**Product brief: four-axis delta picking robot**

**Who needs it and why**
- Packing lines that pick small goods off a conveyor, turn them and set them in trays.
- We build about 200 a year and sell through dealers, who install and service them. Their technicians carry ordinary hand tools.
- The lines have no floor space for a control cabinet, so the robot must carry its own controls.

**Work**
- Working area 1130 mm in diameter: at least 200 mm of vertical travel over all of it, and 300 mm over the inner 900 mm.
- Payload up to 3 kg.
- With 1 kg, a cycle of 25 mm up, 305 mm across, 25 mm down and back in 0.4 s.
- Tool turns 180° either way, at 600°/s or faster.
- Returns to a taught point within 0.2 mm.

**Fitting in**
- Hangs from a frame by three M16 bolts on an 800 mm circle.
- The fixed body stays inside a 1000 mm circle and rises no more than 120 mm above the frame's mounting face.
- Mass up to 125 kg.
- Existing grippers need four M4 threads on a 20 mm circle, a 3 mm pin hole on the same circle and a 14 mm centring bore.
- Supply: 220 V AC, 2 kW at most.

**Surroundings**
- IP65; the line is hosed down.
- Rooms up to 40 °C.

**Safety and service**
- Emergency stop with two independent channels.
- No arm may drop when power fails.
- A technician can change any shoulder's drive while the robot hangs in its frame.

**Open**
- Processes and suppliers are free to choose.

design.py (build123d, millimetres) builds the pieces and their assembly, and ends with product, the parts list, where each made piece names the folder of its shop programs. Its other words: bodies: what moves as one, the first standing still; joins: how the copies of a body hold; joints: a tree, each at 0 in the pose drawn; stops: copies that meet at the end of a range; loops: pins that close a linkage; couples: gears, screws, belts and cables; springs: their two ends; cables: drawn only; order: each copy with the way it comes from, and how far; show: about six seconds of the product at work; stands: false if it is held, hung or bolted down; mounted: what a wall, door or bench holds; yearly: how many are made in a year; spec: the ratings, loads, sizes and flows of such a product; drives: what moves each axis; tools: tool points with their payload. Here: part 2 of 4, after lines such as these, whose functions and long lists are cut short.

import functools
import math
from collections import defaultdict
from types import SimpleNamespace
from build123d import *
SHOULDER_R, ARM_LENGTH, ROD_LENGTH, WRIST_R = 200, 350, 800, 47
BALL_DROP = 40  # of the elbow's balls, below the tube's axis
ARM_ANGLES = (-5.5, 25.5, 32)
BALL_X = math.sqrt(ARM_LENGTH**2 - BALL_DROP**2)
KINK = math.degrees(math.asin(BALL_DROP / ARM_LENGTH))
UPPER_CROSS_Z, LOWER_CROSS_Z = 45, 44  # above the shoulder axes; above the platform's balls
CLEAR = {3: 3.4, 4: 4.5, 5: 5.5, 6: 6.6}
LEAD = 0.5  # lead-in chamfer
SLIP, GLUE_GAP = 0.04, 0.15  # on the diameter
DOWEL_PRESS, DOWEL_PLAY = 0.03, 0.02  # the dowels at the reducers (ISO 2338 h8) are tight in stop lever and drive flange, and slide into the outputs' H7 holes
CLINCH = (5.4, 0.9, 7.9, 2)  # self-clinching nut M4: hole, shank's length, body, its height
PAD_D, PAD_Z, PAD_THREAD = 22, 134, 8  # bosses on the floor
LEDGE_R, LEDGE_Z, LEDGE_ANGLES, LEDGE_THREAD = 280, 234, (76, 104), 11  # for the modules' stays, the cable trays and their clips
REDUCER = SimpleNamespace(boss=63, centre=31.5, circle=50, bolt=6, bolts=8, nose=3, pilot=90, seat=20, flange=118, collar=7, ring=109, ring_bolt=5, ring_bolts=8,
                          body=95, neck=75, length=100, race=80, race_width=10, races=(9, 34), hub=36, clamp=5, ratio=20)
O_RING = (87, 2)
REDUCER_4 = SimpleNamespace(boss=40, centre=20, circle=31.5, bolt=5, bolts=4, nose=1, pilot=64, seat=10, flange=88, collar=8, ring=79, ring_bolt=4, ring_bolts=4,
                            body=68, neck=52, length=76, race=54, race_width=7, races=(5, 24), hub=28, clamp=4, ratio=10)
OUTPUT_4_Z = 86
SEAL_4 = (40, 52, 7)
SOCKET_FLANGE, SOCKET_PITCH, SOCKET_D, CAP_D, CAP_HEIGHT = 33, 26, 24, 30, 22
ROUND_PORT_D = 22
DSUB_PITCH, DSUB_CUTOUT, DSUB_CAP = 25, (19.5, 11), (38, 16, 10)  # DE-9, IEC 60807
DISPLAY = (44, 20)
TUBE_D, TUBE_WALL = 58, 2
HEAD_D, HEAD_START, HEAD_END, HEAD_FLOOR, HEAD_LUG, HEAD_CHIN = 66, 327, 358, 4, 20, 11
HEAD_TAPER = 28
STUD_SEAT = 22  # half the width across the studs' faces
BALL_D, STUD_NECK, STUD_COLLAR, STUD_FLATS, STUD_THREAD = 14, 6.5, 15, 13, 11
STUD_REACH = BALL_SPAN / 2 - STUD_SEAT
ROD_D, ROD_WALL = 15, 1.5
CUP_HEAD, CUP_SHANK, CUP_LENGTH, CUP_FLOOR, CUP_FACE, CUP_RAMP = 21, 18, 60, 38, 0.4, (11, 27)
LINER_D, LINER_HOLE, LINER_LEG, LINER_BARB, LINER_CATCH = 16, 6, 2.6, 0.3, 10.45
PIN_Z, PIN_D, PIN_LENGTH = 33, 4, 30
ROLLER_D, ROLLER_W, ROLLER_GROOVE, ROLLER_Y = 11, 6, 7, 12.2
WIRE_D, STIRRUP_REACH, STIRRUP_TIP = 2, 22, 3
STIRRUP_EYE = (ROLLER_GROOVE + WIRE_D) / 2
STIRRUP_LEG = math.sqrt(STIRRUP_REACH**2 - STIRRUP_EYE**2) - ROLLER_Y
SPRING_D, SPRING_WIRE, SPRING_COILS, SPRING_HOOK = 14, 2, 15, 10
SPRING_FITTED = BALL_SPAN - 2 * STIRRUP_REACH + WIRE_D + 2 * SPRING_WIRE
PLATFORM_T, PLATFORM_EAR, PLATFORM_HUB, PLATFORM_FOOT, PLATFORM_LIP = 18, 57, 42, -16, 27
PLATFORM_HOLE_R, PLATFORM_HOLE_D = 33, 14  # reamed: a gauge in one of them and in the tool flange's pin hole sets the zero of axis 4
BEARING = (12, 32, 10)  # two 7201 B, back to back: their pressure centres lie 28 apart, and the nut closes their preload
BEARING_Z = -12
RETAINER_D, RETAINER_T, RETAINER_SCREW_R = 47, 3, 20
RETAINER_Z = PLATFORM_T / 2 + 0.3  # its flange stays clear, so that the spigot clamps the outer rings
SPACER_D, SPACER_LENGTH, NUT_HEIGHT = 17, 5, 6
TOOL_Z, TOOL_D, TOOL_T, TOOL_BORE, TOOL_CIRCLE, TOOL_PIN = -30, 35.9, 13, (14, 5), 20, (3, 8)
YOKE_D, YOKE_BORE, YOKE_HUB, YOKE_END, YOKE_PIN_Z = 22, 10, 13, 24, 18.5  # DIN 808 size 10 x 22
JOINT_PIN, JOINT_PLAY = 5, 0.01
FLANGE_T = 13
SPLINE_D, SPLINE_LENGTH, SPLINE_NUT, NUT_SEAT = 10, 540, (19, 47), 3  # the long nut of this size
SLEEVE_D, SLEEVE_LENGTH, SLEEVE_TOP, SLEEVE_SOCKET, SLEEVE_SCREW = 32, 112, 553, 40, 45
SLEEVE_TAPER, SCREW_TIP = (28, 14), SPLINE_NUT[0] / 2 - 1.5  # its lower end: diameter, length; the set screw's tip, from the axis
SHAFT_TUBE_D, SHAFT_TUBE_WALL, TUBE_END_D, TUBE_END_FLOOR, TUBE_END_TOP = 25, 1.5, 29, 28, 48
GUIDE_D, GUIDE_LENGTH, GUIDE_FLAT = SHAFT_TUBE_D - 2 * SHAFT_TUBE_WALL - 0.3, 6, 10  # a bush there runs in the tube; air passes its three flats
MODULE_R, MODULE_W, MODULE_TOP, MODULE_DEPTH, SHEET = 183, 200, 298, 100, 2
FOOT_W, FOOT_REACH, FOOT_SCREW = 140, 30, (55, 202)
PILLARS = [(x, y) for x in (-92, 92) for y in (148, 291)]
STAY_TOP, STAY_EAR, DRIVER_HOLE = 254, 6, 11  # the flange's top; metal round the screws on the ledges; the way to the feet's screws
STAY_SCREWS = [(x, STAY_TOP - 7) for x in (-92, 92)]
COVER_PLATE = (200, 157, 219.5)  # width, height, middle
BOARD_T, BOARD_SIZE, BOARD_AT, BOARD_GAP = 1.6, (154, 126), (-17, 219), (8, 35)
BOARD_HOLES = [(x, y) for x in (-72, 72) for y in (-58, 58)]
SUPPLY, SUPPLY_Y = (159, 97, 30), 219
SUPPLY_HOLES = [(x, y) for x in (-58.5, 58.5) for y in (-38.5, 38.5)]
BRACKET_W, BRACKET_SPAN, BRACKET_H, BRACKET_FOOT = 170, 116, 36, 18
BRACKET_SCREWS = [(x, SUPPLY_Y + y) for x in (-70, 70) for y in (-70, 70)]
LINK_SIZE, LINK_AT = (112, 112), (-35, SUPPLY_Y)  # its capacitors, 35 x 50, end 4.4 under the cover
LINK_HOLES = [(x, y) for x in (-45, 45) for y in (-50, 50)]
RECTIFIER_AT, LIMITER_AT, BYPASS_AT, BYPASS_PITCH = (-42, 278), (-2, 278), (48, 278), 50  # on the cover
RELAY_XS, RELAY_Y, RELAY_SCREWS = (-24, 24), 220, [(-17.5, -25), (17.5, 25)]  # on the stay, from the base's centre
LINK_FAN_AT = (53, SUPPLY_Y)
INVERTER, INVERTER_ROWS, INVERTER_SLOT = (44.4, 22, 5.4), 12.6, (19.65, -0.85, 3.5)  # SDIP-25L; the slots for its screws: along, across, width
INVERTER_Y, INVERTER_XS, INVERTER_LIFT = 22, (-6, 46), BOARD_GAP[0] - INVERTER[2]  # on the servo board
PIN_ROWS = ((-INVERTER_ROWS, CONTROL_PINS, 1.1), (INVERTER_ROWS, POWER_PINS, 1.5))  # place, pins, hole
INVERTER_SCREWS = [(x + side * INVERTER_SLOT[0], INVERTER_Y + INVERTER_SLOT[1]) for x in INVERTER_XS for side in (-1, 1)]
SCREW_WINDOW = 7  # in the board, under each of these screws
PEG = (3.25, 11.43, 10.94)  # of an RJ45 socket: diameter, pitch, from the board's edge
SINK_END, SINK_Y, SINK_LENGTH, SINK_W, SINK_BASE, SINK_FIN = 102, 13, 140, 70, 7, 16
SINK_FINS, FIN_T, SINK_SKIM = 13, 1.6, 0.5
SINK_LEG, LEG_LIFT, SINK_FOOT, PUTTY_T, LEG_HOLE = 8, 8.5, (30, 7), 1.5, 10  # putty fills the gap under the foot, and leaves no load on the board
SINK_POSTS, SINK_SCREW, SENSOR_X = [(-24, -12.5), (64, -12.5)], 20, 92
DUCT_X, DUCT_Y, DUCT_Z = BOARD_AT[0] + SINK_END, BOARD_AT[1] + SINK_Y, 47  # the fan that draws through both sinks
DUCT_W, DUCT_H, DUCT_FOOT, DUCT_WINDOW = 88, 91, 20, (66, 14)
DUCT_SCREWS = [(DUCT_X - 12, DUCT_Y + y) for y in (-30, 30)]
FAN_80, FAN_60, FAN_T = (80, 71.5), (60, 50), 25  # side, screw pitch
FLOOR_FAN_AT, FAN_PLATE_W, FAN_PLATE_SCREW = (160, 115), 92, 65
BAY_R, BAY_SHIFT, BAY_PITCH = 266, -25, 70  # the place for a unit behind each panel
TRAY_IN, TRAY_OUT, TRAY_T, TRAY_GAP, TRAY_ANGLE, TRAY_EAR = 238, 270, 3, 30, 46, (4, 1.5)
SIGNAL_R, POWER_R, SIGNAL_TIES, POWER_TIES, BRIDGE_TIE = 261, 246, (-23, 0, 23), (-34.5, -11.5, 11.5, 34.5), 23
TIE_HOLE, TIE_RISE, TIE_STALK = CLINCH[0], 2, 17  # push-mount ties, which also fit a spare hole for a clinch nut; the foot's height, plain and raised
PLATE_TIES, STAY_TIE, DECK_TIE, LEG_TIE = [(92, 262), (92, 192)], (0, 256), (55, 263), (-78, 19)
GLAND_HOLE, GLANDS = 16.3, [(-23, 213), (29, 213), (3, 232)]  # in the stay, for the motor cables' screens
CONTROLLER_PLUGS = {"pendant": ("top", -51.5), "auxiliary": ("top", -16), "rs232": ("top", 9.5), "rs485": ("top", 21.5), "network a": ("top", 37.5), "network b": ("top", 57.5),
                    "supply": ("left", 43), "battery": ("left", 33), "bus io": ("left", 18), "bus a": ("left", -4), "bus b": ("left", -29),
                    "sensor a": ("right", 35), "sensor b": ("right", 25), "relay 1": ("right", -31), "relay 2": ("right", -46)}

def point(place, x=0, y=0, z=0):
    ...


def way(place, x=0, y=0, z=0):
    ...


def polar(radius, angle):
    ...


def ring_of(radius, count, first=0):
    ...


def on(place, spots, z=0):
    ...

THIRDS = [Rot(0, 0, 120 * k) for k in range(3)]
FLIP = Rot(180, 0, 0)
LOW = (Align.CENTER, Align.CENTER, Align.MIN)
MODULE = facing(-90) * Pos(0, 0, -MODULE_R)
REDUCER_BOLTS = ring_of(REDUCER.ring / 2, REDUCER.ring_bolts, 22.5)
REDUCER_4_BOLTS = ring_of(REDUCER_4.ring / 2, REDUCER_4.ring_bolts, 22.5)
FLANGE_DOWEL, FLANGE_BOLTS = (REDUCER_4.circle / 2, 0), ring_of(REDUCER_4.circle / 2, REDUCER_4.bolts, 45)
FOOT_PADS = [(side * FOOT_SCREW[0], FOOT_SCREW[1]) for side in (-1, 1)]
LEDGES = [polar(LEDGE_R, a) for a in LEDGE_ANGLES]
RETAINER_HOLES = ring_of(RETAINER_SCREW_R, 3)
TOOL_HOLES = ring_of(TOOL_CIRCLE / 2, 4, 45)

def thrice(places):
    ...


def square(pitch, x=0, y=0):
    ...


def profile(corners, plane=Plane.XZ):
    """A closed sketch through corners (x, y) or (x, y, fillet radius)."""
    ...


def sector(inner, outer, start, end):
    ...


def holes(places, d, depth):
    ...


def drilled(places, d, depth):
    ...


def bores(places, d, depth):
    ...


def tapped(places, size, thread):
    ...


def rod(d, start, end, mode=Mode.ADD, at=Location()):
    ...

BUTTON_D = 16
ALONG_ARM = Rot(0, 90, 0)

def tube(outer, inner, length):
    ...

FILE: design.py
def head_outline():
    cheek, chin = polar(HEAD_D / 2, -HEAD_TAPER), -BALL_DROP - HEAD_CHIN
    waist = cheek[1] - (cheek[0] - STUD_SEAT) / math.tan(math.radians(HEAD_TAPER))
    with BuildSketch() as sketch:
        with BuildLine():
            ThreePointArc(cheek, (0, HEAD_D / 2), (-cheek[0], cheek[1]))
            Polyline(cheek, (STUD_SEAT, waist), (STUD_SEAT, chin), (-STUD_SEAT, chin), (-STUD_SEAT, waist), (-cheek[0], cheek[1]))
        make_face()
        fillet(sketch.vertices().group_by(Axis.Y)[1], 9)
        fillet(sketch.vertices().group_by(Axis.Y)[0], 3)
    return sketch.sketch


HEAD_LENGTH, HEAD_BALL_Z = HEAD_END - HEAD_START, HEAD_END - BALL_X
HEAD_STUDS = [Pos(side * STUD_SEAT, -BALL_DROP, HEAD_BALL_Z) * Rot(0, side * 90, 0) for side in (-1, 1)]


def make_elbow_head():
    """The end face lies on z = 0; the tube enters from +z."""
    with BuildPart() as part:
        extrude(head_outline(), HEAD_LENGTH, dir=(0, 0, 1))
        with BuildSketch(Plane.XY.offset(HEAD_LUG)):
            Circle(2 * BALL_DROP)
            Circle(HEAD_D / 2 - 0.02, mode=Mode.SUBTRACT)
        extrude(amount=HEAD_LENGTH, mode=Mode.SUBTRACT)
        bores([Pos(0, 0, HEAD_LENGTH)], TUBE_D + GLUE_GAP, HEAD_LENGTH - HEAD_FLOOR)
        tapped(HEAD_STUDS, 6, STUD_THREAD + 2)
    return part.part


def make_ball_stud(stock=0):
    """The ball's centre is the origin; the thread points to -z. The ball is turned with stock for grinding."""
    ball, neck, collar, seat = BALL_D / 2 + stock, STUD_NECK / 2, STUD_COLLAR / 2, -STUD_REACH
    throat, end = -math.sqrt(ball**2 - neck**2), seat - STUD_THREAD
    with BuildPart() as part:
        with BuildSketch(Plane.XZ) as sketch:
            with BuildLine():
                ThreePointArc((0, ball), (ball, 0), (neck, throat))
                Polyline((neck, throat), (neck, -11), (STUD_FLATS / 2 - 0.5, seat + 7), (collar, seat + 5), (collar, seat), (2.3, seat), (2.3, seat - 2), (3, seat - 2.7),
                         (3, end + 0.7), (2.3, end), (0, end), (0, ball))
            make_face()
            fillet(sketch.vertices().sort_by_distance((neck, throat, 0))[0], 1.6)
        revolve(axis=Axis.Z)
        with Locations(*[(0, side * (STUD_FLATS / 2 + 2), seat) for side in (-1, 1)]):
            Box(STUD_COLLAR, 4, 16, mode=Mode.SUBTRACT)
    return part.part


# ---------------------------------------------------------------- forearm


def cup_blank():
    """The ball's centre is the origin; the rod leaves along +z."""
    head, shank, bore = CUP_HEAD / 2, CUP_SHANK / 2, (ROD_D + GLUE_GAP) / 2
    with BuildPart() as part:
        with BuildSketch(Plane.XZ):
            with BuildLine():
                ThreePointArc((0, -head), polar(head, -45), (head, 0))
                Polyline((head, 0), (shank, CUP_RAMP[0] + 5), (shank, CUP_LENGTH - 4), (shank - 1.2, CUP_LENGTH), (bore + LEAD, CUP_LENGTH), (bore, CUP_LENGTH - LEAD),
                         (bore, CUP_FLOOR), (0, CUP_FLOOR), (0, -head))
            make_face()
        revolve(axis=Axis.Z)
    return part.part


CUP_RELIEF = [(-CUP_FACE, -CUP_HEAD), (-CUP_FACE, CUP_RAMP[0], 6), (CUP_SHANK - CUP_FACE + 2, 2 * CUP_RAMP[1] - CUP_RAMP[0]), (CUP_HEAD, -CUP_HEAD)]


def make_cup():
    with BuildPart() as part:
        add(cup_blank())
        extrude(profile(CUP_RELIEF), CUP_HEAD, both=True, mode=Mode.SUBTRACT)
        Sphere(LINER_D / 2, rotation=(0, 90, 90), mode=Mode.SUBTRACT)
        rod(LINER_HOLE, -CUP_HEAD, 0, Mode.SUBTRACT, ALONG_ARM)
        rod(PIN_D - 0.02, -CUP_HEAD, CUP_HEAD, Mode.SUBTRACT, Pos(0, 0, PIN_Z) * Rot(90, 0, 0))
    return part.part


def make_cup_liner():
    """Open toward +z; two barbed legs snap through the cup's back."""
    outer, inner, peg, hole, barb, end = LINER_D / 2, BALL_D / 2 + 0.02, LINER_HOLE / 2 - 0.05, 2.2, LINER_HOLE / 2 + LINER_BARB, -LINER_CATCH - 1.1
    level = lambda sphere, r: -math.sqrt(sphere**2 - r**2)
    rim = lambda sphere: (math.sqrt(sphere**2 - CUP_FACE**2), -CUP_FACE)
    with BuildPart() as part:
        with BuildSketch(Plane.XZ):
            with BuildLine():
                ThreePointArc(rim(outer), polar(outer, -40), (peg, level(outer, peg)))
                Polyline((peg, level(outer, peg)), (peg, -LINER_CATCH), (barb, -LINER_CATCH), (peg - 0.25, end), (hole, end), (hole, level(inner, hole)))
                ThreePointArc((hole, level(inner, hole)), polar(inner, -40), rim(inner))
                Line(rim(inner), rim(outer))
            make_face()
        revolve(axis=Axis.Z)
        with Locations(*[(0, side * (LINER_LEG + LINER_D) / 2, level(outer, peg)) for side in (-1, 1)]):
            Box(LINER_D, LINER_D, LINER_D, align=(Align.CENTER, Align.CENTER, Align.MAX), mode=Mode.SUBTRACT)
    return part.part


ROD_TUBE_LENGTH = ROD_LENGTH - 2 * CUP_FLOOR


def make_forearm_rod():
    return tube(ROD_D, ROD_D - 2 * ROD_WALL, ROD_TUBE_LENGTH)


def make_spring_roller():
    bore, rim, root, half, groove = PIN_D / 2 + 0.05, ROLLER_D / 2, ROLLER_GROOVE / 2, ROLLER_W / 2, WIRE_D / 2 + 0.1
    with BuildPart() as part:
        revolve(profile([(bore, -half), (rim, -half), (rim, -groove), (root, -groove), (root, groove), (rim, groove), (rim, half - LEAD), (rim - LEAD, half), (bore, half)]), Axis.Z)
    return part.part


def make_stirrup():
    """Its hooks go round the y axis; the bow lies toward +x."""
    eye, y = STIRRUP_EYE, ROLLER_Y
    with BuildPart() as part:
        with BuildLine() as path:
            for side in (-1, 1):
                Line((STIRRUP_TIP, side * y, -eye), (0, side * y, -eye))
                ThreePointArc((0, side * y, -eye), (-eye, side * y, 0), (0, side * y, eye))
                Line((0, side * y, eye), (STIRRUP_LEG, side * y, eye))
            ThreePointArc((STIRRUP_LEG, -y, eye), (STIRRUP_LEG + y, 0, eye), (STIRRUP_LEG, y, eye))
        with BuildSketch(Plane((STIRRUP_TIP, -y, -eye), z_dir=(1, 0, 0))):
            Circle(WIRE_D / 2)
        sweep(path=path.wire())
    return part.part


def make_spring():
    mean = (SPRING_D - SPRING_WIRE) / 2
    with BuildPart() as part:
        rod(SPRING_D, SPRING_HOOK, SPRING_FITTED - SPRING_HOOK)
        rod(SPRING_D - 2 * SPRING_WIRE, 0, SPRING_FITTED, Mode.SUBTRACT)
        with Locations((0, 0, SPRING_D / 2), (0, 0, SPRING_FITTED - SPRING_D / 2)):
            Torus(mean, SPRING_WIRE / 2, rotation=(90, 0, 0))
    return part.part


# ---------------------------------------------------------------- platform


def platform_outline():
    crotch = STUD_SEAT / math.sin(math.radians(60))
    corners = []
    for k, third in enumerate(THIRDS):
        corners += [(*tuple(point(third, PLATFORM_EAR, side * STUD_SEAT))[:2], 3) for side in (-1, 1)] + [(*polar(crotch, 120 * k + 60), 8)]
    return profile(corners, Plane.XY)


PLATFORM_STUDS = [Pos(WRIST_R, side * STUD_SEAT, 0) * Rot(-side * 90, 0, 0) * Rot(0, 0, 90) for side in (-1, 1)]


def make_platform():
    top = Pos(0, 0, PLATFORM_T / 2)
    with BuildPart() as part:
        extrude(platform_outline(), PLATFORM_T / 2, both=True)
        rod(PLATFORM_HUB, PLATFORM_FOOT, 0)
        bores([top], BEARING[1], PLATFORM_T / 2 - BEARING_Z)
        holes([top], PLATFORM_LIP, PLATFORM_T / 2 - PLATFORM_FOOT)
        holes(on(top, ring_of(PLATFORM_HOLE_R, 3)), PLATFORM_HOLE_D, PLATFORM_T)
        tapped(on(top, RETAINER_HOLES), 3, 8)
        tapped(thrice(PLATFORM_STUDS), 6, STUD_THREAD + 2)
    return part.part


BEARING_TOP = BEARING_Z + 2 * BEARING[2]
NUT_Z = BEARING_TOP + SPACER_LENGTH


def make_bearing_retainer():
    spigot, top, seat = (BEARING[1] - 0.1) / 2, RETAINER_Z + RETAINER_T, RETAINER_Z
    with BuildPart() as part:
        revolve(profile([(SPACER_D / 2 + 1, top), (RETAINER_D / 2 - LEAD, top), (RETAINER_D / 2, top - LEAD), (RETAINER_D / 2, seat), (spigot, seat), (spigot, BEARING_TOP + LEAD),
                         (spigot - LEAD, BEARING_TOP), (PLATFORM_LIP / 2 - 1, BEARING_TOP), (PLATFORM_LIP / 2 - 1, seat), (SPACER_D / 2 + 1, seat)]), Axis.Z)
        holes(on(Pos(0, 0, top), RETAINER_HOLES), CLEAR[3], RETAINER_T)
    return part.part


def make_spindle_spacer():
    return tube(SPACER_D, BEARING[0] + 0.1, SPACER_LENGTH)


STUB = (YOKE_BORE - SLIP / 2) / 2
ACROSS = Rot(90, 0, 0)


def stub_pin(z):
    rod(PIN_D - 0.02, -YOKE_D, YOKE_D, Mode.SUBTRACT, Pos(0, 0, z) * ACROSS)


def make_tool_spindle():
    rim, journal, bore, shoulder, end = TOOL_D / 2, BEARING[0] / 2, TOOL_BORE[0] / 2, LOWER_CROSS_Z - YOKE_END, LOWER_CROSS_Z - YOKE_HUB
    with BuildPart() as part:
        revolve(profile([(0, TOOL_Z + TOOL_BORE[1]), (bore, TOOL_Z + TOOL_BORE[1]), (bore, TOOL_Z + 0.3), (bore + 0.3, TOOL_Z), (rim - LEAD, TOOL_Z), (rim, TOOL_Z + LEAD),
                         (rim, TOOL_Z + TOOL_T), (SPACER_D / 2, TOOL_Z + TOOL_T), (SPACER_D / 2, BEARING_Z), (journal, BEARING_Z), (journal, NUT_Z - 4), (journal - 0.8, NUT_Z - 4),
                         (journal - 0.8, NUT_Z - 2), (journal, NUT_Z - 2), (journal, shoulder - 0.7), (journal - 0.7, shoulder), (STUB, shoulder), (STUB, end - LEAD), (STUB - LEAD, end), (0, end)]), Axis.Z)
        tapped([p * FLIP for p in on(Pos(0, 0, TOOL_Z), TOOL_HOLES)], 4, 8)
        drilled([Pos(TOOL_CIRCLE / 2, 0, TOOL_Z) * FLIP], TOOL_PIN[0], TOOL_PIN[1] + 1)
        stub_pin(LOWER_CROSS_Z - YOKE_PIN_Z)
    return part.part


# ---------------------------------------------------------------- telescopic shaft; z counts from the centre of the nearest cross

FLANGE_FACE = OUTPUT_4_Z - UPPER_CROSS_Z
FLANGE_PIN = (REDUCER_4.bolt - DOWEL_PRESS, 7)  # the dowel's hole and its depth
FLANGE_PLAY = 0.08  # on the pilot, which enters the reducer together with the dowel


def make_drive_flange():
    rim, pilot, under = SEAL_4[0] / 2, (REDUCER_4.centre - FLANGE_PLAY) / 2, FLANGE_FACE - FLANGE_T
    with BuildPart() as part:
        revolve(profile([(0, YOKE_HUB), (STUB - LEAD, YOKE_HUB), (STUB, YOKE_HUB + LEAD), (STUB, YOKE_END), (8, YOKE_END), (8, under), (rim - LEAD, under), (rim, under + LEAD),
                         (rim, FLANGE_FACE - 1), (rim - LEAD, FLANGE_FACE), (pilot, FLANGE_FACE), (pilot, FLANGE_FACE + 3 - LEAD), (pilot - LEAD, FLANGE_FACE + 3), (0, FLANGE_FACE + 3)]), Axis.Z)
        holes(on(Pos(0, 0, FLANGE_FACE), FLANGE_BOLTS), CLEAR[REDUCER_4.bolt], FLANGE_T)
        drilled([Pos(*FLANGE_DOWEL, FLANGE_FACE)], *FLANGE_PIN)
        stub_pin(YOKE_PIN_Z)
    return part.part


def make_spline_sleeve():
    """The top end lies on z = 0; the tube enters from +z."""
    rim, lip, seat, socket = SLEEVE_D / 2, SPLINE_D / 2 + 1, SPLINE_NUT[0] / 2, (SHAFT_TUBE_D + GLUE_GAP) / 2
    room, floor, mouth = SHAFT_TUBE_D / 2 - SHAFT_TUBE_WALL, SLEEVE_LENGTH - SLEEVE_SOCKET, NUT_SEAT + SPLINE_NUT[1]
    with BuildPart() as part:
        revolve(profile([(lip, 0), (rim - 1, 0), (rim, 1), (rim, SLEEVE_LENGTH - SLEEVE_TAPER[1]), (SLEEVE_TAPER[0] / 2, SLEEVE_LENGTH), (socket + LEAD, SLEEVE_LENGTH),
                         (socket, SLEEVE_LENGTH - LEAD), (socket, floor), (room, floor), (room, mouth), (seat + LEAD, mouth), (seat, mouth - LEAD), (seat, NUT_SEAT), (lip, NUT_SEAT)]), Axis.Z)
        rod(4, -rim, 0, Mode.SUBTRACT, Pos(0, 0, SLEEVE_SCREW) * ALONG_ARM)
    return part.part


SHAFT_TUBE_LENGTH = SLEEVE_TOP - SLEEVE_LENGTH + SLEEVE_SOCKET - TUBE_END_FLOOR


def make_shaft_tube():
    return tube(SHAFT_TUBE_D, SHAFT_TUBE_D - 2 * SHAFT_TUBE_WALL, SHAFT_TUBE_LENGTH)


def make_guide_bush():
    rim, bore = GUIDE_D / 2, (SPLINE_D - 0.1) / 2
    with BuildPart() as part:
        revolve(profile([(bore, 0), (rim - LEAD, 0), (rim, LEAD), (rim, GUIDE_LENGTH - LEAD), (rim - LEAD, GUIDE_LENGTH), (bore, GUIDE_LENGTH)]), Axis.Z)
        with PolarLocations(GUIDE_FLAT, 3):
            Box(GUIDE_D, GUIDE_D, GUIDE_LENGTH, align=(Align.MIN, Align.CENTER, Align.MIN), mode=Mode.SUBTRACT)
    return part.part


def make_tube_end():
    rim, socket = TUBE_END_D / 2, (SHAFT_TUBE_D + GLUE_GAP) / 2
    with BuildPart() as part:
        revolve(profile([(0, YOKE_HUB), (STUB - LEAD, YOKE_HUB), (STUB, YOKE_HUB + LEAD), (STUB, YOKE_END), (rim - 2, YOKE_END), (rim, YOKE_END + 2), (rim, TUBE_END_TOP),
                         (socket + LEAD, TUBE_END_TOP), (socket, TUBE_END_TOP - LEAD), (socket, TUBE_END_FLOOR), (0, TUBE_END_FLOOR)]), Axis.Z)
        stub_pin(YOKE_PIN_Z)
    return part.part


# ---------------------------------------------------------------- electronic modules


def bent_strip(path, thickness, width):
    """A strip along x whose middle follows path (y, z), bent at one thickness inside."""
    with BuildPart() as part:
        with BuildLine() as line:
            FilletPolyline(*[(0, y, z) for y, z in path], radius=1.5 * thickness)
        with BuildSketch(Plane((0, *path[0]), x_dir=(1, 0, 0), z_dir=Vector(0, *path[1]) - Vector(0, *path[0]))):
            Rectangle(width, thickness)
        sweep(path=line.wire())
    return part.part


def shifted(spots, at):
    return [(x + at[0], y + at[1]) for x, y in spots]


PLATE_HOLES = {3: shifted(BOARD_HOLES, BOARD_AT) + shifted(SUPPLY_HOLES, (0, SUPPLY_Y)), 4: PILLARS + DUCT_SCREWS}
FOOT_RELIEF = 8  # the plate's corners stand this far, less SHEET, above the foot's underside


def make_module_plate():
    with BuildPart() as part:
        add(bent_strip([(MODULE_TOP, -SHEET / 2), (PAD_Z + SHEET / 2, -SHEET / 2), (PAD_Z + SHEET / 2, -FOOT_REACH)], SHEET, MODULE_W))
        with Locations(*[(side * (MODULE_W + FOOT_W) / 4, PAD_Z, 0) for side in (-1, 1)]):
            Box((MODULE_W - FOOT_W) / 2, 2 * (FOOT_RELIEF - SHEET), 4 * FOOT_REACH, mode=Mode.SUBTRACT)
        for size, spots in PLATE_HOLES.items():
            holes(on(Location(), spots), CLEAR[size], SHEET)
        holes(on(Location(), BRACKET_SCREWS + STAY_SCREWS + PLATE_TIES), CLINCH[0], SHEET)
        holes([Pos(x, PAD_Z + SHEET, MODULE_R - y) * Rot(-90, 0, 0) for x, y in FOOT_PADS], CLEAR[5], SHEET)
    return part.part

STAY_REACH, STAY_KNEE = LEDGES[0][1] + STAY_EAR, MODULE_R + 22  # from the base's centre: the shelf's outer edge, and where it begins to narrow
STAY_EDGE = [(MODULE_W / 2, STAY_KNEE), (LEDGES[0][0] + 4, STAY_REACH, STAY_EAR)]
STAY_NUTS = [spot for x in RELAY_XS for spot in shifted(RELAY_SCREWS, (x, RELAY_Y))]
SHELF_HOLES = {DRIVER_HOLE: FOOT_PADS, CLEAR[5]: LEDGES, CLINCH[0]: [*STAY_NUTS, STAY_TIE], GLAND_HOLE: GLANDS}


def mirrored(half):
    return half + [(-x, *rest) for x, *rest in half[::-1]]


def make_module_stay():
    """A shelf that ties the plate's upper half to two ledges of the casting; it lies in the base's frame."""
    back, level = MODULE_R + 1.5 * SHEET, LEDGE_Z + SHEET / 2
    with BuildPart() as part:
        add(bent_strip([(back, STAY_TOP), (back, level), (STAY_REACH, level)], SHEET, MODULE_W))
        extrude(profile(mirrored([(MODULE_W / 2, MODULE_R), *STAY_EDGE]), Plane.XY), MODULE_TOP, dir=(0, 0, 1), mode=Mode.INTERSECT)
        for d, spots in SHELF_HOLES.items():
            holes(on(Pos(0, 0, LEDGE_Z + SHEET), spots), d, SHEET)
        holes(on(MODULE, STAY_SCREWS, -SHEET), CLEAR[4], SHEET)
    return part.part


TRAY_HOLES = [polar(SIGNAL_R, a) for a in SIGNAL_TIES] + [polar(POWER_R, a) for a in (*POWER_TIES, BRIDGE_TIE)]


def make_cable_tray():
    inside, outside = TRAY_ANGLE - TRAY_EAR[0], TRAY_ANGLE + TRAY_EAR[1]
    with BuildPart() as part:
        with BuildSketch() as sketch:
            add(sector(TRAY_IN, TRAY_OUT, -outside, outside))
            for start, end in ((inside, outside), (-outside, -inside)):
                add(sector(TRAY_IN, LEDGE_R + STAY_EAR, start, end))
            fillet(sketch.vertices(), 4)
        extrude(amount=TRAY_T)
        holes(on(Pos(0, 0, TRAY_T), [polar(LEDGE_R, side * TRAY_ANGLE) for side in (-1, 1)]), CLEAR[5], TRAY_T)
        holes(on(Pos(0, 0, TRAY_T), TRAY_HOLES), TIE_HOLE, TRAY_T)
    return part.part


def fan_opening(fan, at, z):
    holes([Pos(*at, z)], fan[0] - 3, SHEET)
    holes(on(Pos(0, 0, z), square(fan[1], *at)), CLINCH[0], SHEET)


BYPASS_SCREWS = [(BYPASS_AT[0] + side * BYPASS_PITCH / 2, BYPASS_AT[1]) for side in (-1, 1)]
COVER_NUTS = [RECTIFIER_AT, LIMITER_AT, *BYPASS_SCREWS]


def make_module_cover():
    width, height, middle = COVER_PLATE
    with BuildPart() as part:
        with BuildSketch():
            with Locations((0, middle)):
                RectangleRounded(width, height, 5)
                with Locations((-62, 0), (62, 0)):
                    with GridLocations(0, 16, 1, 7):
                        SlotOverall(40, 6, mode=Mode.SUBTRACT)
        extrude(amount=SHEET)
        holes(on(Pos(0, 0, SHEET), PILLARS), CLEAR[4], SHEET)
        holes(on(Pos(0, 0, SHEET), COVER_NUTS), CLINCH[0], SHEET)
        fan_opening(FAN_60, (0, middle), SHEET)
    return part.part


BRACKET_TIES = [Pos(*DECK_TIE, BRACKET_H), Pos(LEG_TIE[0], SUPPLY_Y + BRACKET_SPAN / 2 + SHEET, LEG_TIE[1]) * Rot(-90, 0, 0)]


def make_supply_bracket():
    leg, foot, deck = (BRACKET_SPAN + SHEET) / 2, BRACKET_SPAN / 2 + SHEET + BRACKET_FOOT, BRACKET_H - SHEET / 2
    with BuildPart() as part:
        add(bent_strip([(SUPPLY_Y + y, z) for y, z in ((-foot, SHEET / 2), (-leg, SHEET / 2), (-leg, deck), (leg, deck), (leg, SHEET / 2), (foot, SHEET / 2))], SHEET, BRACKET_W))
        holes(on(Pos(0, 0, SHEET), BRACKET_SCREWS), CLEAR[4], SHEET)
        holes(on(Pos(0, 0, BRACKET_H), shifted(LINK_HOLES, LINK_AT)), CLEAR[3], SHEET)
        holes(BRACKET_TIES, TIE_HOLE, SHEET)
        fan_opening(FAN_60, LINK_FAN_AT, BRACKET_H)
    return part.part


def make_fan_plate():
    half, tab, end = FAN_PLATE_W / 2, 10, FAN_PLATE_SCREW + 9
    corners = [(half, -half, 5), (half, half, 5), (tab, half + 6, 5), (tab, end, 8), (-tab, end, 8), (-tab, half + 6, 5)]
    with BuildPart() as part:
        extrude(profile(corners + [(-x, -y, r) for x, y, r in corners], Plane.XY), SHEET, dir=(0, 0, 1))
        holes([Pos(0, side * FAN_PLATE_SCREW, SHEET) for side in (-1, 1)], CLEAR[5], SHEET)
        fan_opening(FAN_80, (0, 0), SHEET)
    return part.part


SOLE_Y = PAD_Z + PUTTY_T - BOARD_AT[1]


def sink_section(stock=0):
    """Across the extrusion: y as on the board, z up from the face that lies on the inverters. The leg clears the board's parts."""
    pitch, first = (SINK_W - FIN_T) / (SINK_FINS - 1), SINK_Y - SINK_W / 2
    top, back, knee, ankle = SINK_BASE + SINK_FIN, LEG_LIFT + SINK_LEG, first - SINK_LEG, SOLE_Y + SINK_FOOT[1]
    teeth = [c for k in range(SINK_FINS) for y in [first + k * pitch] for c in ((y, SINK_BASE), (y, top), (y + FIN_T, top), (y + FIN_T, SINK_BASE))]
    leg = [(knee, LEG_LIFT), (ankle, LEG_LIFT), (ankle, back - SINK_FOOT[0]), (SOLE_Y, back - SINK_FOOT[0]), (SOLE_Y, back), (first, back)]
    return [(knee, -stock), *leg, *teeth[1:-1], (first + SINK_W, -stock)]


BOARD_LEVELS = [BOARD_GAP[0] + k * (BOARD_GAP[1] + BOARD_T) for k in range(3)]
SINK_Z = BOARD_T + BOARD_GAP[0]  # above its board's underside
SINK_ENDS = [Pos(SINK_END, SINK_Y + side * SINK_SCREW, SINK_BASE / 2) * ALONG_ARM for side in (-1, 1)]
SENSOR_SEAT = Pos(SENSOR_X, SINK_Y + SINK_W / 2, SINK_BASE / 2) * Rot(-90, 0, 0) * Rot(0, 0, 180)
LEG_HOLE_AT = max(BOARD_HOLES, key=lambda spot: spot[0] - spot[1])  # a standoff of the board passes here
SOLE = Pos(SINK_END - SINK_LENGTH / 2, SOLE_Y, LEG_LIFT + SINK_LEG - SINK_FOOT[0] / 2) * ACROSS
SINK_THREAD = 8


def make_heat_sink():
    with BuildPart() as part:
        extrude(profile(sink_section(), Plane.YZ.offset(SINK_END)), SINK_LENGTH, dir=(-1, 0, 0))
        holes(on(Pos(0, 0, SINK_BASE), INVERTER_SCREWS + SINK_POSTS), 3, SINK_BASE)
        holes([Pos(*LEG_HOLE_AT, LEG_LIFT + SINK_LEG)], LEG_HOLE, SINK_LEG)
        tapped([*SINK_ENDS, SENSOR_SEAT], 3, SINK_THREAD)
    return part.part


def make_putty_pad():
    with BuildPart() as part:
        Box(SINK_LENGTH, SINK_FOOT[0], PUTTY_T, align=LOW)
    return part.part


DUCT = Pos(DUCT_X, DUCT_Y, 0) * Rot(0, 0, 90)
DUCT_FACE = Pos(0, -SHEET, DUCT_Z) * ACROSS
DUCT_FEET = [(y - DUCT_Y, DUCT_X - x) for x, y in DUCT_SCREWS]
DUCT_WINDOWS = [(0, z + SINK_Z + SINK_BASE + DUCT_WINDOW[1] / 2 - DUCT_Z) for z in BOARD_LEVELS[:2]]
DUCT_HOLES = {CLEAR[3]: [(side * SINK_SCREW, z + SINK_Z + SINK_BASE / 2 - DUCT_Z) for z in BOARD_LEVELS[:2] for side in (-1, 1)], CLINCH[0]: square(FAN_80[1])}


def make_fan_bracket():
    """Holds and earths the ends of both heat sinks; its windows lead the fan's air through their fins."""
    with BuildPart() as part:
        add(bent_strip([(DUCT_FOOT, SHEET / 2), (-SHEET / 2, SHEET / 2), (-SHEET / 2, DUCT_H)], SHEET, DUCT_W))
        holes(on(Pos(0, 0, SHEET), DUCT_FEET), CLINCH[0], SHEET)
        for d, spots in DUCT_HOLES.items():
            holes(on(DUCT_FACE, spots), d, SHEET)
        with BuildSketch(Plane(DUCT_FACE)):
            with Locations(*DUCT_WINDOWS):
                RectangleRounded(*DUCT_WINDOW, 4)
        extrude(amount=-SHEET, mode=Mode.SUBTRACT)
    return part.part


def board(size, screws, more=()):
    with BuildPart() as part:
        with BuildSketch():
            Rectangle(*size)
            for spots, d in [(screws, 3.2), *more]:
                with Locations(*spots):
                    Circle(d / 2, mode=Mode.SUBTRACT)
        extrude(amount=BOARD_T)
    return part.part


def make_servo_board():
    pin_holes = [([(x + pin, INVERTER_Y + y) for x in INVERTER_XS for pin in pins], d) for y, pins, d in PIN_ROWS]
    return board(BOARD_SIZE, BOARD_HOLES + SINK_POSTS, [*pin_holes, (INVERTER_SCREWS, SCREW_WINDOW)])


def make_controller_board():
    d, pitch, inset = PEG
    pegs = [(CONTROLLER_PLUGS[f"network {port}"][1] + side * pitch / 2, BOARD_SIZE[1] / 2 - inset) for port in "ab" for side in (-1, 1)]
    return board(BOARD_SIZE, BOARD_HOLES, [(pegs, d)])


def make_io_board():
    return board(BOARD_SIZE, BOARD_HOLES)


def make_drive_supply_board():
    return board(LINK_SIZE, LINK_HOLES)


# ---------------------------------------------------------------- bought units: mounting faces have the usual catalogue sizes


def frame_section(motor, z):
    with BuildSketch(Plane.XY.offset(z)) as sketch:
        Rectangle(motor.frame, motor.frame)
        Circle(motor.corner, mode=Mode.INTERSECT)
    return sketch.sketch


def motor_bolts(motor):
    return ring_of(motor.circle / 2, 4, 45)


def clamp_screw_at(gear, motor):
    return Pos((gear.hub + motor.shaft) / 4, 4, gear.length - 11) * Rot(-90, 0, 0)


def make_reducer_housing(gear, motor):
    """The output face lies on z = 0, the motor toward +z."""
    pilot, collar, (first, second), width = gear.pilot / 2 - SLIP / 2, gear.seat + gear.collar, gear.races, gear.race_width
    lip, race, gears, cavity = gear.boss / 2 + 0.1, gear.race / 2, gear.race / 2 - 3, gear.hub / 2 + 4
    carrier = gear.length - motor.shaft_length - 9
    with BuildPart() as part:
        extrude(frame_section(motor, gear.neck), gear.length - gear.neck)
        revolve(profile([(0, gear.nose), (pilot - LEAD, gear.nose), (pilot, gear.nose + LEAD), (pilot, gear.seat), (gear.flange / 2, gear.seat), (gear.flange / 2, collar),
                         (gear.body / 2, collar), (gear.body / 2, gear.neck), (0, gear.neck)]), Axis.Z)
        revolve(profile([(0, 0), (lip, 0), (lip, first), (race, first), (race, first + width), (gears, first + width), (gears, second), (race, second), (race, second + width),
                         (lip, second + width), (lip, carrier + 1), (6.03, carrier + 1), (6.03, carrier + 5), (cavity, carrier + 5), (cavity, gear.length - 3),
                         (motor.pilot / 2 + SLIP / 2, gear.length - 3), (motor.pilot / 2 + SLIP / 2, gear.length), (0, gear.length)]), Axis.Z, mode=Mode.SUBTRACT)
        holes(on(Pos(0, 0, gear.length), motor_bolts(motor)), motor.bolt, 2 * motor.bolt + 2)
        rod(1.8 * gear.clamp + 1, 0, motor.frame, Mode.SUBTRACT, clamp_screw_at(gear, motor))
        holes(on(Pos(0, 0, collar), REDUCER_BOLTS if gear is REDUCER else REDUCER_4_BOLTS), CLEAR[gear.ring_bolt], gear.collar)
        if gear is REDUCER:
            revolve(profile([(O_RING[0] / 2, 8.6), (pilot + 1, 8.6), (pilot + 1, 11.4), (O_RING[0] / 2, 11.4)]), Axis.Z, mode=Mode.SUBTRACT)
    return part.part


def make_reducer_output(gear, motor, spots, dowel):
    carrier = gear.length - motor.shaft_length - 9
    with BuildPart() as part:
        rod(gear.boss, 0, carrier)
        rod(gear.centre, 0, 6, Mode.SUBTRACT)
        rod(12.06, carrier - 17, carrier, Mode.SUBTRACT)
        holes([p * FLIP for p in on(Location(), spots)], gear.bolt, 2 * gear.bolt + 1)
        holes([Pos(dowel) * FLIP], gear.bolt + DOWEL_PLAY, 2 * gear.bolt - 1)
    return part.part


def make_reducer_input(gear, motor):
    """The sun shaft with its slit clamping hub."""
    carrier, end, screw = gear.length - motor.shaft_length - 9, gear.length - 4, clamp_screw_at(gear, motor)
    with BuildPart() as part:
        rod(12, carrier - 16, carrier + 6)
        rod(gear.hub, carrier + 5.5, end)
        rod(motor.shaft, carrier + 8, end, Mode.SUBTRACT)
        with Locations((gear.hub / 2, 0, end - 16)):
            Box(gear.hub, 1.5, 16, align=LOW, mode=Mode.SUBTRACT)
        rod(1.8 * gear.clamp, 0, gear.hub, Mode.SUBTRACT, screw)
        rod(CLEAR[gear.clamp], -4, 0, Mode.SUBTRACT, screw)
        rod(gear.clamp, -gear.hub, 0, Mode.SUBTRACT, screw)
    return part.part


def make_unit_bearing(bore, outside, width):
    with BuildPart() as part:
        inner, outer = bore / 2 + 0.02, outside / 2
        a, b = inner + (outer - inner) * 0.3, inner + (outer - inner) * 0.7
        revolve(profile([(inner, 0), (a, 0), (a, 1), (b, 1), (b, 0), (outer, 0), (outer, width), (b, width), (b, width - 1), (a, width - 1), (a, width), (inner, width)]), Axis.Z)
    return part.part


def motor_plug(motor, z):
    """A keyed socket on top of the motor; its lead leaves along the axis."""
    with Locations((0, motor.frame / 2 + 4, z)):
        Box(18, 10, 14)


def make_motor_stator(motor):
    """The flange's face lies on z = 0, the shaft points to -z."""
    (_, front, front_w), (_, rear, rear_w) = motor.front, motor.rear
    with BuildPart() as part:
        extrude(frame_section(motor, 0), motor.case)
        rod(motor.pilot, -2.8, 0)
        motor_plug(motor, motor.case - 24)
        for k in range(4):  # room for the bolts' heads
            root, half = motor.circle / 2 - motor.bolt, motor.bolt
            notch = [(root, -half, half - 0.5), (motor.frame, -half), (motor.frame, half), (root, half, half - 0.5)]
            extrude(profile(notch, Plane(Rot(0, 0, 45 + 90 * k) * Pos(0, 0, motor.flange))), motor.case, dir=(0, 0, 1), mode=Mode.SUBTRACT)
        holes(on(Pos(0, 0, motor.flange), motor_bolts(motor)), CLEAR[motor.bolt], motor.flange)
        rod(motor.front[0] + 1, -3, 3, Mode.SUBTRACT)
        rod(front, 3, 3 + front_w, Mode.SUBTRACT)
        rod(motor.rotor + 1, 3, motor.case - rear_w, Mode.SUBTRACT)
        rod(rear, motor.case - rear_w, motor.case, Mode.SUBTRACT)
    return part.part


def make_motor_rotor(motor):
    with BuildPart() as part:
        rod(motor.shaft, -motor.shaft_length, 0)
        rod(motor.front[0], -2, motor.front[2] + 6)
        rod(motor.rotor, motor.front[2] + 6, motor.case - motor.rear[2] - 3)
        rod(motor.rear[0], motor.front[2], motor.case + motor.brake)
        rod(8, motor.case, motor.case + motor.brake + 8)
    return part.part


def make_motor_brake(motor):
    with BuildPart() as part:
        rod(motor.circle - 2 * motor.bolt, motor.case, motor.case + motor.brake)
        with Locations((0, motor.frame / 2 + 2, motor.case + 10)):
            Box(14, 12, 12)
        rod(motor.rear[0] + 0.2, motor.case, motor.case + motor.brake, Mode.SUBTRACT)
    return part.part


def make_motor_encoder(motor):
    start = motor.case + motor.brake
    with BuildPart() as part:
        rod(motor.cap_d, start, start + motor.cap)
        fillet(part.edges().sort_by(Axis.Z)[-1], 4)
        with Locations((-motor.cap_d / 2 - 3, 0, start + 7)):
            Box(12, 16, 12)
        rod(motor.rear[0] + 2, start, start + 10, Mode.SUBTRACT)
    return part.part


def make_shaft_seal(shaft, outside, width):
    r, room = shaft / 2, (outside - shaft) / 2
    section = [(0.93, 0), (1, 0.1), (1, 0.9), (0.93, 1), (0.76, 1), (0.72, 0.28), (0.4, 0.28), (0.4, 0.95), (0.25, 0.95), (0, 0.72), (0.22, 0.28), (0.24, 0)]
    with BuildPart() as part:
        revolve(profile([(r + a * room, b * width) for a, b in section]), Axis.Z)
    return part.part


def make_o_ring(bore, cord):
    with BuildPart() as part:
        Torus((bore + cord) / 2, cord / 2)
    return part.part


def make_laid_o_ring(track):
    """A 2 mm O-ring as it lies in a groove that isn't round."""
    path = track().wire()
    with BuildPart() as part:
        with BuildSketch(Plane(path @ 0, z_dir=path % 0)):
            Circle(1)
        sweep(path=path)
    return part.part


def make_yoke():
    """The cross's centre is the origin, its pin lies along x, the hub toward +z."""
    with BuildPart() as part:
        with BuildSketch(Plane.YZ):
            Circle(4)
            Rectangle(8, YOKE_HUB, align=(Align.CENTER, Align.MIN))
        extrude(amount=YOKE_D / 2, both=True)
        Box(14, YOKE_D, 2 * YOKE_HUB, mode=Mode.SUBTRACT)
        Cylinder(YOKE_D / 2, 2 * YOKE_END, mode=Mode.INTERSECT)
        rod(YOKE_D, YOKE_HUB, YOKE_END)
        rod(YOKE_BORE, YOKE_HUB, YOKE_END, Mode.SUBTRACT)
        rod(JOINT_PIN + JOINT_PLAY, -YOKE_D, YOKE_D, Mode.SUBTRACT, ALONG_ARM)
        rod(PIN_D, -YOKE_D, YOKE_D, Mode.SUBTRACT, Pos(0, 0, YOKE_PIN_Z) * ACROSS)
    return part.part


def make_cross():
    with BuildPart() as part:
        Box(13.9, 13.9, 7)
        chamfer(part.edges().filter_by(Axis.Z), 3.5)
        rod(JOINT_PIN, -10.5, 10.5, at=ALONG_ARM)
        rod(JOINT_PIN, -10.5, 10.5, at=ACROSS)
    return part.part


SPLINE_END = YOKE_HUB + SPLINE_LENGTH


def make_spline_shaft():
    with BuildPart() as part:
        rod(SPLINE_D, YOKE_HUB, SPLINE_END)
        for side in (-1, 1):
            rod(2.4, YOKE_END, SPLINE_END, Mode.SUBTRACT, Pos(0, side * SPLINE_D / 2, 0))
        stub_pin(YOKE_PIN_Z)
        holes([Pos(0, 0, SPLINE_END)], 5, 12)
    return part.part


def make_spline_nut():
    with BuildPart() as part:
        rod(SPLINE_NUT[0] - SLIP / 2, 0, SPLINE_NUT[1])
        rod(SPLINE_D + 0.06, 0, SPLINE_NUT[1], Mode.SUBTRACT)
        for side in (-1, 1):
            rod(2.34, 0, SPLINE_NUT[1], at=Pos(0, side * SPLINE_D / 2, 0))
        rod(4.05, -SPLINE_NUT[0], -SCREW_TIP, Mode.SUBTRACT, Pos(0, 0, SLEEVE_SCREW - NUT_SEAT) * ALONG_ARM)
    return part.part


def make_fan(side, pitch):
    """Air leaves toward +z."""
    hub, duct = 0.22 * side, side / 2 - 2
    with BuildPart() as part:
        with BuildSketch():
            RectangleRounded(side, side, 4)
            Circle(duct, mode=Mode.SUBTRACT)
            with Locations(*square(pitch)):
                Circle(2.15, mode=Mode.SUBTRACT)
        extrude(amount=FAN_T)
        rod(2 * hub, 1, FAN_T)
        with Locations(Pos(0, 0, FAN_T - 1.5), Pos(0, 0, FAN_T - 1.5) * Rot(0, 0, 90)):
            Box(2 * duct + 1, 4, 3)
        with Locations(*[Rot(0, 0, 360 * k / 7) * Pos((hub + duct) / 2 - 2.5, 0, 11) * Rot(50, 0, 0) for k in range(7)]):
            Box(duct - hub, 0.26 * side, 1.2)
    return part.part


def make_inverter():
    """It stands on its two rows of pins, the cooling face up."""
    with BuildPart() as part:
        with Locations((0, 0, INVERTER_LIFT)):
            Box(*INVERTER, align=LOW)
        for y, pins, hole in PIN_ROWS:
            with Locations(*[(x, y, 0) for x in pins]):
                Box(hole + 0.6, 0.5, INVERTER_LIFT + 2, align=LOW)
                Box(hole - 0.4, 0.5, 2 * (BOARD_T + 1))
                with Locations((0, -math.copysign(1, y), INVERTER_LIFT + 1.5)):
                    Box(hole + 0.6, 2, 0.5, align=LOW)
        along, across, width = INVERTER_SLOT
        with BuildSketch(Plane.XY.offset(INVERTER_LIFT)):
            with Locations(*[(side * (along + width), across) for side in (-1, 1)]):
                SlotCenterToCenter(2 * width, width)
        extrude(amount=INVERTER[2], mode=Mode.SUBTRACT)
    return part.part


def make_sink_sensor():
    with BuildPart() as part:
        rod(6.5, 0, 1)
        with Locations((0, 4.5, 0)):
            Box(3, 5, 1, align=LOW)
        rod(3.6, 5.5, SENSOR_END[1], at=Pos(0, 0, SENSOR_END[2]) * Rot(-90, 0, 0))
        holes([Pos(0, 0, 1)], 3.2, 1)
    return part.part


SENSOR_END = (0, 14, 1.8)
SUPPLY_STEP, SUPPLY_POLES = 17, (-36, -28, -20, 0, 8, 16, 24)  # live, neutral, earth; twice minus, twice plus
SUPPLY_CONTACT = (SUPPLY[0] / 2 - 8, 10)  # where the plugs' contacts end: along, up


def make_switching_supply():
    """Its two keyed sockets open toward +x."""
    length, width, height = SUPPLY
    with BuildPart() as part:
        with Locations((-SUPPLY_STEP / 2, 0, 0)):
            Box(length - SUPPLY_STEP, width, height, align=LOW)
        Box(length, width, 1.5, align=LOW)
        for poles in (SUPPLY_POLES[:3], SUPPLY_POLES[3:]):
            middle, span = sum(poles) / len(poles), poles[-1] - poles[0]
            with Locations(((length - SUPPLY_STEP) / 2 - 1, middle, 0)):
                Box(SUPPLY_STEP - 2, span + 11, 16, align=LOW)
            with Locations((SUPPLY_CONTACT[0], middle, SUPPLY_CONTACT[1])):
                Box(SUPPLY_STEP, span + 8, 8, align=(Align.MIN, Align.CENTER, Align.CENTER), mode=Mode.SUBTRACT)
        with Locations((-SUPPLY_STEP / 2, 0, height)):
            with GridLocations(0, 8, 1, 10):
                Box(120, 3, 2, mode=Mode.SUBTRACT)
        holes([p * FLIP for p in on(Location(), SUPPLY_HOLES)], 3, 4)
    return part.part


BAY_UNIT = (56, 34)
RESISTOR_H, FILTER_H, BATTERY_H = 24, 40, 24


def make_bay_unit(height, corner, ribs=0):
    """A case with two feet: mains filter, braking resistor or battery box."""
    with BuildPart() as part:
        with BuildSketch():
            RectangleRounded(BAY_PITCH + 14, 16, 4)
        extrude(amount=2)
        with BuildSketch():
            RectangleRounded(*BAY_UNIT, corner)
        extrude(amount=height)
        if ribs:
            with Locations((0, 0, height)):
                with GridLocations(0, 6, 1, ribs):
                    Box(BAY_UNIT[0], 3, 4, mode=Mode.SUBTRACT)
        holes([Pos(side * BAY_PITCH / 2, 0, 2) for side in (-1, 1)], CLEAR[5], 2)
    return part.part


SOCKET_FRONT, SOCKET_BACK, SOCKET_T = 15, -20, 2.5


def make_flange_socket():
    with BuildPart() as part:
        with BuildSketch():
            RectangleRounded(SOCKET_FLANGE, SOCKET_FLANGE, 3.5)
        extrude(amount=SOCKET_T)
        rod(SOCKET_D, SOCKET_BACK, SOCKET_FRONT)
        holes([Pos(0, 0, SOCKET_FRONT)], SOCKET_D - 4, 9)
        holes(on(Pos(0, 0, SOCKET_T), square(SOCKET_PITCH)), CLEAR[3], SOCKET_T)
    return part.part


def make_round_socket():
    with BuildPart() as part:
        rod(CAP_D + 1, 0, SOCKET_T)
        rod(ROUND_PORT_D, SOCKET_BACK, SOCKET_FRONT)
        with Locations((0, 0, SOCKET_FRONT)):
            Box(12, 9, 24, mode=Mode.SUBTRACT)
    return part.part


def make_socket_cap(thread):
    with BuildPart() as part:
        rod(CAP_D, 7, CAP_HEIGHT - 2)
        chamfer(part.edges().sort_by(Axis.Z)[-1], 1.5)
        rod(6, CAP_HEIGHT - 2, CAP_HEIGHT)
        rod(thread, 7, SOCKET_FRONT, Mode.SUBTRACT)
        holes(on(Pos(0, 0, CAP_HEIGHT - 4), ring_of(CAP_D / 2 + 0.4, 18)), 2, 9)
    return part.part


def make_serial_socket():
    with BuildPart() as part:
        with BuildSketch():
            RectangleRounded(31, 12.5, 1)
        extrude(amount=1)
        with BuildSketch(Plane.XY.offset(-12)):
            RectangleRounded(DSUB_CUTOUT[0] - 1.5, DSUB_CUTOUT[1] - 1.5, 2.5)
        extrude(amount=18)
        holes([Pos(side * DSUB_PITCH / 2, 0, 1) for side in (-1, 1)], 3.1, 1)
    return part.part


def make_serial_cap():
    width, height, depth = DSUB_CAP
    with BuildPart() as part:
        with BuildSketch():
            RectangleRounded(width, height, 4)
        extrude(amount=depth - 1)
        fillet(part.edges().group_by(Axis.Z)[-1], 1.5)
        with BuildSketch():
            RectangleRounded(width - 5, height - 2.5, 1.5)
        extrude(amount=6, mode=Mode.SUBTRACT)
        holes([Pos(side * DSUB_PITCH / 2, 0, depth) for side in (-1, 1)], CLEAR[3], depth)
        rod(4, depth - 1, depth + 1.5)
    return part.part


def make_status_display():
    with BuildPart() as part:
        with BuildSketch():
            RectangleRounded(DISPLAY[0] + 5, DISPLAY[1] + 5, 2)
        extrude(amount=2)
        with BuildSketch():
            RectangleRounded(DISPLAY[0] - 0.2, DISPLAY[1] - 0.2, 1.2)
        extrude(amount=-18)
        with Locations((0, 0, 2)):
            Box(DISPLAY[0] - 4, DISPLAY[1] - 4, 1, mode=Mode.SUBTRACT)
    return part.part


def make_release_button():
    with BuildPart() as part:
        rod(BUTTON_D + 5, 0, 2)
        rod(BUTTON_D - 4, 2, 3)
        rod(BUTTON_D, SOCKET_BACK, 0)
    return part.part


RELAY, RELAY_NOSE, RELAY_FOOT = (45, 58, 40), (24, 57), 3
RELAY_POLES, RELAY_ROW, TAB_H = {"mains": -15, "dump": -5, "mirror": 5, "coil": 15}, 17, 8


def make_stop_relay():
    """A mini contactor; each pole has a tab on either shoulder."""
    with BuildPart() as part:
        Box(*RELAY, align=LOW)
        Box(RELAY[0], *RELAY_NOSE, align=LOW)
        with Locations(*[(x, side * RELAY_ROW, RELAY[2]) for x in RELAY_POLES.values() for side in (-1, 1)]):
            Box(6.3, 0.8, TAB_H, align=LOW)
        with Locations(*[(x, y, RELAY_FOOT) for x, y in RELAY_SCREWS]):
            Box(10, 9, RELAY[2], align=LOW, mode=Mode.SUBTRACT)
        holes(on(Pos(0, 0, RELAY_FOOT), RELAY_SCREWS), CLEAR[4], RELAY_FOOT)
    return part.part


BYPASS, BYPASS_TABS = (36, 34, 34), 20


def make_bypass_relay():
    """On two feet, with four tab terminals on top."""
    with BuildPart() as part:
        with BuildSketch():
            RectangleRounded(BYPASS_PITCH + 10, 12, 3)
        extrude(amount=2)
        Box(*BYPASS, align=LOW)
        with Locations(*[(x, y, BYPASS[2]) for x, y in square(BYPASS_TABS)]):
            Box(6.3, 0.8, TAB_H, align=LOW)
        holes([Pos(side * BYPASS_PITCH / 2, 0, 2) for side in (-1, 1)], CLEAR[4], 2)
    return part.part


RECTIFIER, RECTIFIER_PITCH = (28.5, 28.5, 11), 17


def make_rectifier():
    with BuildPart() as part:
        Box(*RECTIFIER, align=LOW)
        with Locations(*[(x, y, RECTIFIER[2]) for x, y in square(RECTIFIER_PITCH)]):
            Box(6.3, 0.8, 10, align=LOW)
        holes([Pos(0, 0, RECTIFIER[2])], 5.2, RECTIFIER[2])
    return part.part


LIMITER, LIMITER_PITCH = (20, 28, 11), 18


def make_inrush_limiter():
    with BuildPart() as part:
        Box(*LIMITER, align=LOW)
        with Locations(*[(0, side * LIMITER_PITCH / 2, LIMITER[2]) for side in (-1, 1)]):
            Box(6.3, 0.8, 10, align=LOW)
        holes([Pos(0, 0, LIMITER[2])], CLEAR[4], LIMITER[2])
    return part.part


# Each holder's loop lies round its y axis
CABLE_CLIP, SCREEN_CLIP = (18, LEDGE_R - SIGNAL_R, 2, 5), (7, 12, 1, 4)  # loop, its reach from the screw, foot's thickness, screw
BAND, EDGE_GRIP = (1, 4.6), 9  # of a tie: thickness, width; how far an edge clip reaches on to the sheet


def clip_loop(d, reach, *_):
    return Pos(-reach, 0, d / 2 + BAND[0])


def tie_loop(d, rise):
    return Pos(0, 0, rise + BAND[0] + d / 2)


def band(d, loop, width=BAND[1]):
    rod(d + 2 * BAND[0], -width / 2, width / 2, at=loop * ACROSS)
    rod(d, -width, width, Mode.SUBTRACT, loop * ACROSS)


def make_cable_clip(d, reach, foot, screw):
    with BuildPart() as part:
        with Locations((3 - reach / 2, 0, 0)):
            Box(reach + 6, 12, foot, align=LOW)
        band(d, clip_loop(d, reach), 12)
        holes([Pos(0, 0, foot)], screw + 0.2, foot)
    return part.part


def make_cable_tie(d, rise):
    with BuildPart() as part:
        rod(TIE_HOLE + 0.08, -5, 0)
        rod(10, 0, 1)
        rod(4, 0, rise + 0.8)
        band(d, tie_loop(d, rise))
    return part.part


def make_edge_clip(d, turn):
    """It grips a sheet's edge, which runs along x, and carries a tie."""
    with BuildPart() as part:
        with Locations((0, 0, -EDGE_GRIP)):
            Box(10, SHEET + 3, EDGE_GRIP + TIE_RISE + 0.5, align=LOW)
            Box(10, SHEET, EDGE_GRIP, align=LOW, mode=Mode.SUBTRACT)
        band(d, tie_loop(d, TIE_RISE) * Rot(0, 0, turn))
    return part.part


GLAND = (16, 6, 18, 21)  # thread, its length, across flats, height


def make_screen_gland():
    size, length, flats, height = GLAND
    with BuildPart() as part:
        rod(size, -length, height - 3)
        hexagon(flats, 0, 5)
        hexagon(flats, 8, height - 5)
        rod(size - 4, 0, height)
        rod(7.2, -length, height, Mode.SUBTRACT)
    return part.part


def make_earth_tag():
    with BuildPart() as part:
        rod(10, 0, 1)
        with Locations((8, 0, 0)):
            Box(10, 4, 1, align=LOW)
        rod(4, 10, 18, at=Pos(0, 0, 2) * ALONG_ARM)
        holes([Pos(0, 0, 1)], 5.3, 1)
    return part.part


# ---------------------------------------------------------------- standard parts


def hexagon(flats, start, end, mode=Mode.ADD):
    with BuildSketch(Plane.XY.offset(start)) as sketch:
        RegularPolygon(flats / 2, 6, major_radius=False)
    extrude(sketch.sketch, end - start, mode=mode)


def make_cap_screw(size, length):
    head, key = {3: (5.5, 2.5), 4: (7, 3), 5: (8.5, 4), 6: (10, 5)}[size]
    with BuildPart() as part:
        rod(head, 0, size)
        rod(size, -length, 0)
        hexagon(key, 0.45 * size, size, Mode.SUBTRACT)
    return part.part


def make_button_screw(size, length):
    head, high, key = {3: (5.7, 1.65, 2), 4: (7.6, 2.2, 2.5), 5: (9.5, 2.75, 3)}[size]
    with BuildPart() as part:
        revolve(profile([(0, -length), (size / 2, -length), (size / 2, 0), (head / 2, 0), (head / 2, 0.15 * high), (0.38 * head, 0.65 * high), (0.21 * head, high), (0, high)]), Axis.Z)
        hexagon(key, 0.3 * high, high, Mode.SUBTRACT)
    return part.part


def make_set_screw(size, length):
    with BuildPart() as part:
        rod(size, -length, 0)
        hexagon(size / 2, -2, 0, Mode.SUBTRACT)
    return part.part


def make_dowel(d, length):
    with BuildPart() as part:
        rod(d, 0, length)
        chamfer(part.edges().filter_by(GeomType.CIRCLE), d / 10)
    return part.part


def make_nut(size, flats, height):
    with BuildPart() as part:
        hexagon(flats, 0, height)
        rod(size, 0, height, Mode.SUBTRACT)
    return part.part


def make_clinch_nut():
    hole, shank, body, height = CLINCH
    with BuildPart() as part:
        rod(body, 0, height)
        rod(hole, -shank, 0)
        rod(4, -shank, height, Mode.SUBTRACT)
    return part.part


def make_standoff(size, length, stud=0):
    with BuildPart() as part:
        hexagon({3: 5.5, 4: 7}[size], 0, length)
        holes([Pos(0, 0, length)], size, min(10, length - 1 if stud else length))
        if stud:
            rod(size, -stud, 0)
        else:
            holes([FLIP], size, min(10, length))
    return part.part


# ---------------------------------------------------------------- the pose

SWUNG = [third * Pos(SHOULDER_R, 0, 0) * Rot(0, angle - KINK, 0) for third, angle in zip(THIRDS, ARM_ANGLES)]


def platform_centre():
    """The lower point that lies one rod's length from all three elbows, each moved in by the wrist's radius."""
    a, b, c = (point(arm, BALL_X, 0, -BALL_DROP) - way(third, WRIST_R) for arm, third in zip(SWUNG, THIRDS))
    u, v = b - a, c - a
    normal = u.cross(v)
    centre = a + (normal.cross(u) * v.dot(v) + v.cross(normal) * u.dot(u)) / (2 * normal.dot(normal))
    return centre - normal.normalized() * math.sqrt(ROD_LENGTH**2 - (centre - a).length ** 2)


def arm_moves(x, y, z):
    moves = {}
    for k, third in enumerate(THIRDS):
        u, v, _ = point(third.inverse(), x, y)
        u += WRIST_R - SHOULDER_R
        opening = math.acos((ARM_LENGTH**2 + u * u + z * z + v * v - ROD_LENGTH**2) / (2 * ARM_LENGTH * math.hypot(u, z)))
        moves[f"axis {k + 1}"] = round(math.degrees(math.atan2(z, u) - opening) - ARM_ANGLES[k], 1)
    return moves


def frame(origin, x, z):
    z = Vector(z).normalized()
    return Plane(origin, x_dir=Vector(x) - z * Vector(x).dot(z), z_dir=z).location


ORIGIN = Pos(0, 0, -platform_centre().Z - TOOL_Z)  # the tool flange hangs at z = 0
SIDES, ARMS = [ORIGIN * third for third in THIRDS], [ORIGIN * arm for arm in SWUNG]
PLATFORM = ORIGIN * Pos(platform_centre())
UPPER_CROSS, LOWER_CROSS = point(ORIGIN, z=UPPER_CROSS_Z), point(PLATFORM, z=LOWER_CROSS_Z)
SHAFT_SPAN, SHAFT_WAY = (LOWER_CROSS - UPPER_CROSS).length, (LOWER_CROSS - UPPER_CROSS).normalized()
X, UP, DOWN = Vector(1, 0, 0), Vector(0, 0, 1), Vector(0, 0, -1)
CROSS_PIN = X.cross(SHAFT_WAY).normalized()
SHAFT, TUBE = frame(UPPER_CROSS, CROSS_PIN, SHAFT_WAY), frame(LOWER_CROSS, CROSS_PIN, -SHAFT_WAY)
SLEEVE = SHAFT * Pos(0, 0, SHAFT_SPAN - SLEEVE_TOP)

# ---------------------------------------------------------------- where each copy goes, in the order of assembly
# Every thread in the drives and on the moving links, and each socket screw in a panel, is set in a sealing thread lock, which no join names

places, bodies, joins, joints, stops, loops, couples, drives, springs, order = defaultdict(list), defaultdict(list), [], [], [], [], [], [], [], []


def copy(piece, place, body="base"):
    places[piece].append(place)
    bodies[body].append(name := f"{piece}-{len(places[piece])}")
    return name


def step(steps, names, direction=None, travel=40):
    steps.append({"put": names, **({"from": direction, "travel": travel} if steps else {})})


def fit(steps, piece, spots, body="base", travel=40, local=(0, 0, 1)):
    """Copies that go in together, all along the first one's z unless another way is given."""
    spots = spots if isinstance(spots, list) else [spots]
    names = [copy(piece, spot, body) for spot in spots]
    step(steps, names, way(spots[0], *local), travel)
    return names[0] if len(names) == 1 else names


def fit_group(steps, name, group, direction, travel):
    steps.append({"group": name, "steps": group})
    step(steps, ["@" + name], direction, travel)
